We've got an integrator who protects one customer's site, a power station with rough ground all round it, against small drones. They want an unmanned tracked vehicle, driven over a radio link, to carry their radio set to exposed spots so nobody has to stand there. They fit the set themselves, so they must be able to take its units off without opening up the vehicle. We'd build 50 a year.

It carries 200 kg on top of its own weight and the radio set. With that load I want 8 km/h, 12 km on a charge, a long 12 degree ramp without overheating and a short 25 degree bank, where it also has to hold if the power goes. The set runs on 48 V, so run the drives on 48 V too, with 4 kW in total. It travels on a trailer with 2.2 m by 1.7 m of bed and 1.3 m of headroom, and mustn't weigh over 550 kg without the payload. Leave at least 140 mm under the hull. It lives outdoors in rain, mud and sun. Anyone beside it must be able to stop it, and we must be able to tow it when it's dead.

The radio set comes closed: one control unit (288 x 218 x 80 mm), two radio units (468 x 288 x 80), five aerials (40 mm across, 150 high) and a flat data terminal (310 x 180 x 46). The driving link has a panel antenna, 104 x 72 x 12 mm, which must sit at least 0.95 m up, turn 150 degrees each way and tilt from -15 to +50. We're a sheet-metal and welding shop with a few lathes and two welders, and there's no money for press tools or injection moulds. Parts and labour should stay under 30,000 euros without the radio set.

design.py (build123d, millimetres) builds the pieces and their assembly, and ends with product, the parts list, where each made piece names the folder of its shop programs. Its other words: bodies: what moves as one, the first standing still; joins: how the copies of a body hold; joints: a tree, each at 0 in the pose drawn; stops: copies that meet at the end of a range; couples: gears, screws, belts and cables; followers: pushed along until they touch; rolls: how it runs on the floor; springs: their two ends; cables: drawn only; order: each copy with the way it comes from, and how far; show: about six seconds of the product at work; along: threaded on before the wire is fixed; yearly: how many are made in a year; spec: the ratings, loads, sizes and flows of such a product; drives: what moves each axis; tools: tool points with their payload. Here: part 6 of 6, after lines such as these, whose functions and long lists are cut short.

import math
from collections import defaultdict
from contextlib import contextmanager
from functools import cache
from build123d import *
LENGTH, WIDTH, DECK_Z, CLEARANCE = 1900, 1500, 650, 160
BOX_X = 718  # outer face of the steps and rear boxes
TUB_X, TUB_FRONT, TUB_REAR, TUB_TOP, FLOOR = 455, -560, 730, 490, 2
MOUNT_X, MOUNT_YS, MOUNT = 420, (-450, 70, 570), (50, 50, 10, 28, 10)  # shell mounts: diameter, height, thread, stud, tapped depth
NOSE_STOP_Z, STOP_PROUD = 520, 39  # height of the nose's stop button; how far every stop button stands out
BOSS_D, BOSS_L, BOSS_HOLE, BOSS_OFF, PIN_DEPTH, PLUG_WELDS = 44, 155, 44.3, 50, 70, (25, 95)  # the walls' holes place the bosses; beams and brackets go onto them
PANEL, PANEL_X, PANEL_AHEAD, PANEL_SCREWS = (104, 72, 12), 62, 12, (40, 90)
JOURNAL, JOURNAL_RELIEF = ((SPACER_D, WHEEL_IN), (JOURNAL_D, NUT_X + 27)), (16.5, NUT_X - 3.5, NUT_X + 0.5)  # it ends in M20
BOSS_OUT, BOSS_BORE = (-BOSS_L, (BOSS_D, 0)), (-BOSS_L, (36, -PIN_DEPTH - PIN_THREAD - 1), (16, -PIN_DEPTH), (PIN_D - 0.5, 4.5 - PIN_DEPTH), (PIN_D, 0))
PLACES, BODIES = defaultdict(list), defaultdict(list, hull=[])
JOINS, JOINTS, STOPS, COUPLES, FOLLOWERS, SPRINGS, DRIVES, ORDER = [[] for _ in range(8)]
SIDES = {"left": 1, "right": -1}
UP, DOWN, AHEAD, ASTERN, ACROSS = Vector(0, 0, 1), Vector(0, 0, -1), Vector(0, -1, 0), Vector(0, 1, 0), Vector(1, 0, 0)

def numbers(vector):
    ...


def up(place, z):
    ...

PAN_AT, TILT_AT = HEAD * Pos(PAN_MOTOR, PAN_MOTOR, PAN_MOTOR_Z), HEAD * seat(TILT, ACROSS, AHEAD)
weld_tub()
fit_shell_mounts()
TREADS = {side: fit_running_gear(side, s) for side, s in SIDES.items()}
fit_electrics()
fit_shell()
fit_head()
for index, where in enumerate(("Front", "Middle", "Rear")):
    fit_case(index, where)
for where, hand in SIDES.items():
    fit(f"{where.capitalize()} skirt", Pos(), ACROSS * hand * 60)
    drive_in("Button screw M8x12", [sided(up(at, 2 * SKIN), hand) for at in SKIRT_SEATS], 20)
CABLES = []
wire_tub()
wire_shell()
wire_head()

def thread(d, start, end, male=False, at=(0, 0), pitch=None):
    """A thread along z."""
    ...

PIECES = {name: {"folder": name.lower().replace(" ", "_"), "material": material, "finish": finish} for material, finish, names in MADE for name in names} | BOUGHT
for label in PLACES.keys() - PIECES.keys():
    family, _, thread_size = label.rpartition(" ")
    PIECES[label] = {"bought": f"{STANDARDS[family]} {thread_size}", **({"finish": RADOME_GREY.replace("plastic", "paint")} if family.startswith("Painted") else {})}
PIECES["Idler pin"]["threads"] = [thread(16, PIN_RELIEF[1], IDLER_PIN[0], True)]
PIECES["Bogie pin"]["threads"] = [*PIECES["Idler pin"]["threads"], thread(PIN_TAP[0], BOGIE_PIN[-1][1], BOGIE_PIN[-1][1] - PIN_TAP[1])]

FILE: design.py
PIECES["Pivot boss"]["threads"] = [thread(16, -PIN_DEPTH, BOSS_BORE[1][1])]
PIECES["Roller axle"]["threads"] = PIECES["Idler axle"]["threads"] = [thread(20, JOURNAL_RELIEF[2], JOURNAL[-1][1], True)]
FLOOR_WHEELS = [[f"{side} rear bogie rear wheel", TREADS[side][f"{side} rear bogie rear wheel"]] for side in SIDES]

product = {
    "name": "AKR tracked unmanned ground vehicle",
    "yearly": 50,
    "pieces": {name: PIECES[name] for name in PLACES},
    "bodies": dict(BODIES),
    "joins": JOINS,
    "joints": JOINTS,
    "stops": STOPS,
    "couples": COUPLES,
    "followers": FOLLOWERS,
    "springs": SPRINGS,
    "rolls": {"along": numbers(AHEAD), "wheels": FLOOR_WHEELS, "driven_by": FLOOR_WHEELS[0][0]},
    "drives": DRIVES,
    "tools": [{"on": "Tub top-1", "at": [0, MOUNT_YS[1], TUB_TOP], "payload_kg": 200}, {"on": "Link panel-1", "at": numbers(up(TILT_AT, PANEL_X).position), "payload_kg": 0.2}],
    # 48 V traction rail, 80 Ah, 100 A rated, 180 A peak: battery, 150 A fuse, first pole of the isolator, contactor, both controllers (25 mm2); minus
    #   straight to the controllers. Each controller feeds its motor's phases (3 x 10 mm2), reads its Hall and winding sensors, and frees its spring brake.
    # Auxiliary rail, 48 V: behind the isolator, a 25 A fuse feeds the converter (2.5 mm2).
    # 12 V rail, 10 A: the converter feeds both tub fans (1.2 A) and the vehicle board (6.9 A at most, 10 A fuse). The board drives both contactor coils and
    #   both worm motors, reads their absolute angle sensors (one PWM line each), talks CAN to the controllers, and feeds the modem, which serves the camera
    #   and the link panel. Each worm motor, the mast's supply and the modem have a resettable fuse of their own. So have the angle sensors, with a 3.3 V
    #   regulator apart from the processor's, and their lines come in through 10k and clamp diodes: a fault in the mast's lead doesn't reach the processor.
    # Stop loop: four stop buttons, key switch and the switches of both brake releases in series feed both contactor coils and the head's bridges; when it opens
    #   all four drives and the deck go dead and the brakes close. The two handles in the rear wall free the brakes for towing; while either is out the
    #   loop stays open, so the vehicle can't be driven without its brakes, and the board reports the open loop.
    # 48 V deck rail, 25 Ah, 25 A: battery, fuse, second pole of the isolator, contactor, then from case to case; each radio unit feeds its own fan,
    #   aerials and terminal.
    # Charging, 20 A a battery: from the socket through a blocking diode and a 25 A fuse to the battery's side of the isolator, so the socket is dead
    #   without the charger. The charger's plug bridges the pilot poles, which inhibit both controllers.
    "cables": CABLES,
    "order": ORDER,
    "show": [{"move": {"left sprocket": 360, "right sprocket": 360, "pan": 90}, "seconds": 2},
             {"move": {"left sprocket": 540, "right sprocket": 540, "pan": -90, "tilt": 55}, "seconds": 2},
             {"move": {"left sprocket": 0, "right sprocket": 0, "pan": 0, "tilt": 0}, "seconds": 2}],
    # The size is taken over the stop buttons
    "spec": {"size": [LENGTH + 2 * STOP_PROUD, 2 * (BOX_X + STOP_PROUD), None], "grams": 505000, "volts": 48, "watts": 4000,
             "loads": [{"joint": "left sprocket", "newton_metres": 300}, {"on": "Tow eye-1", "newtons": 7000, "way": numbers(ASTERN)}]},  # an eye bears the laden weight
}
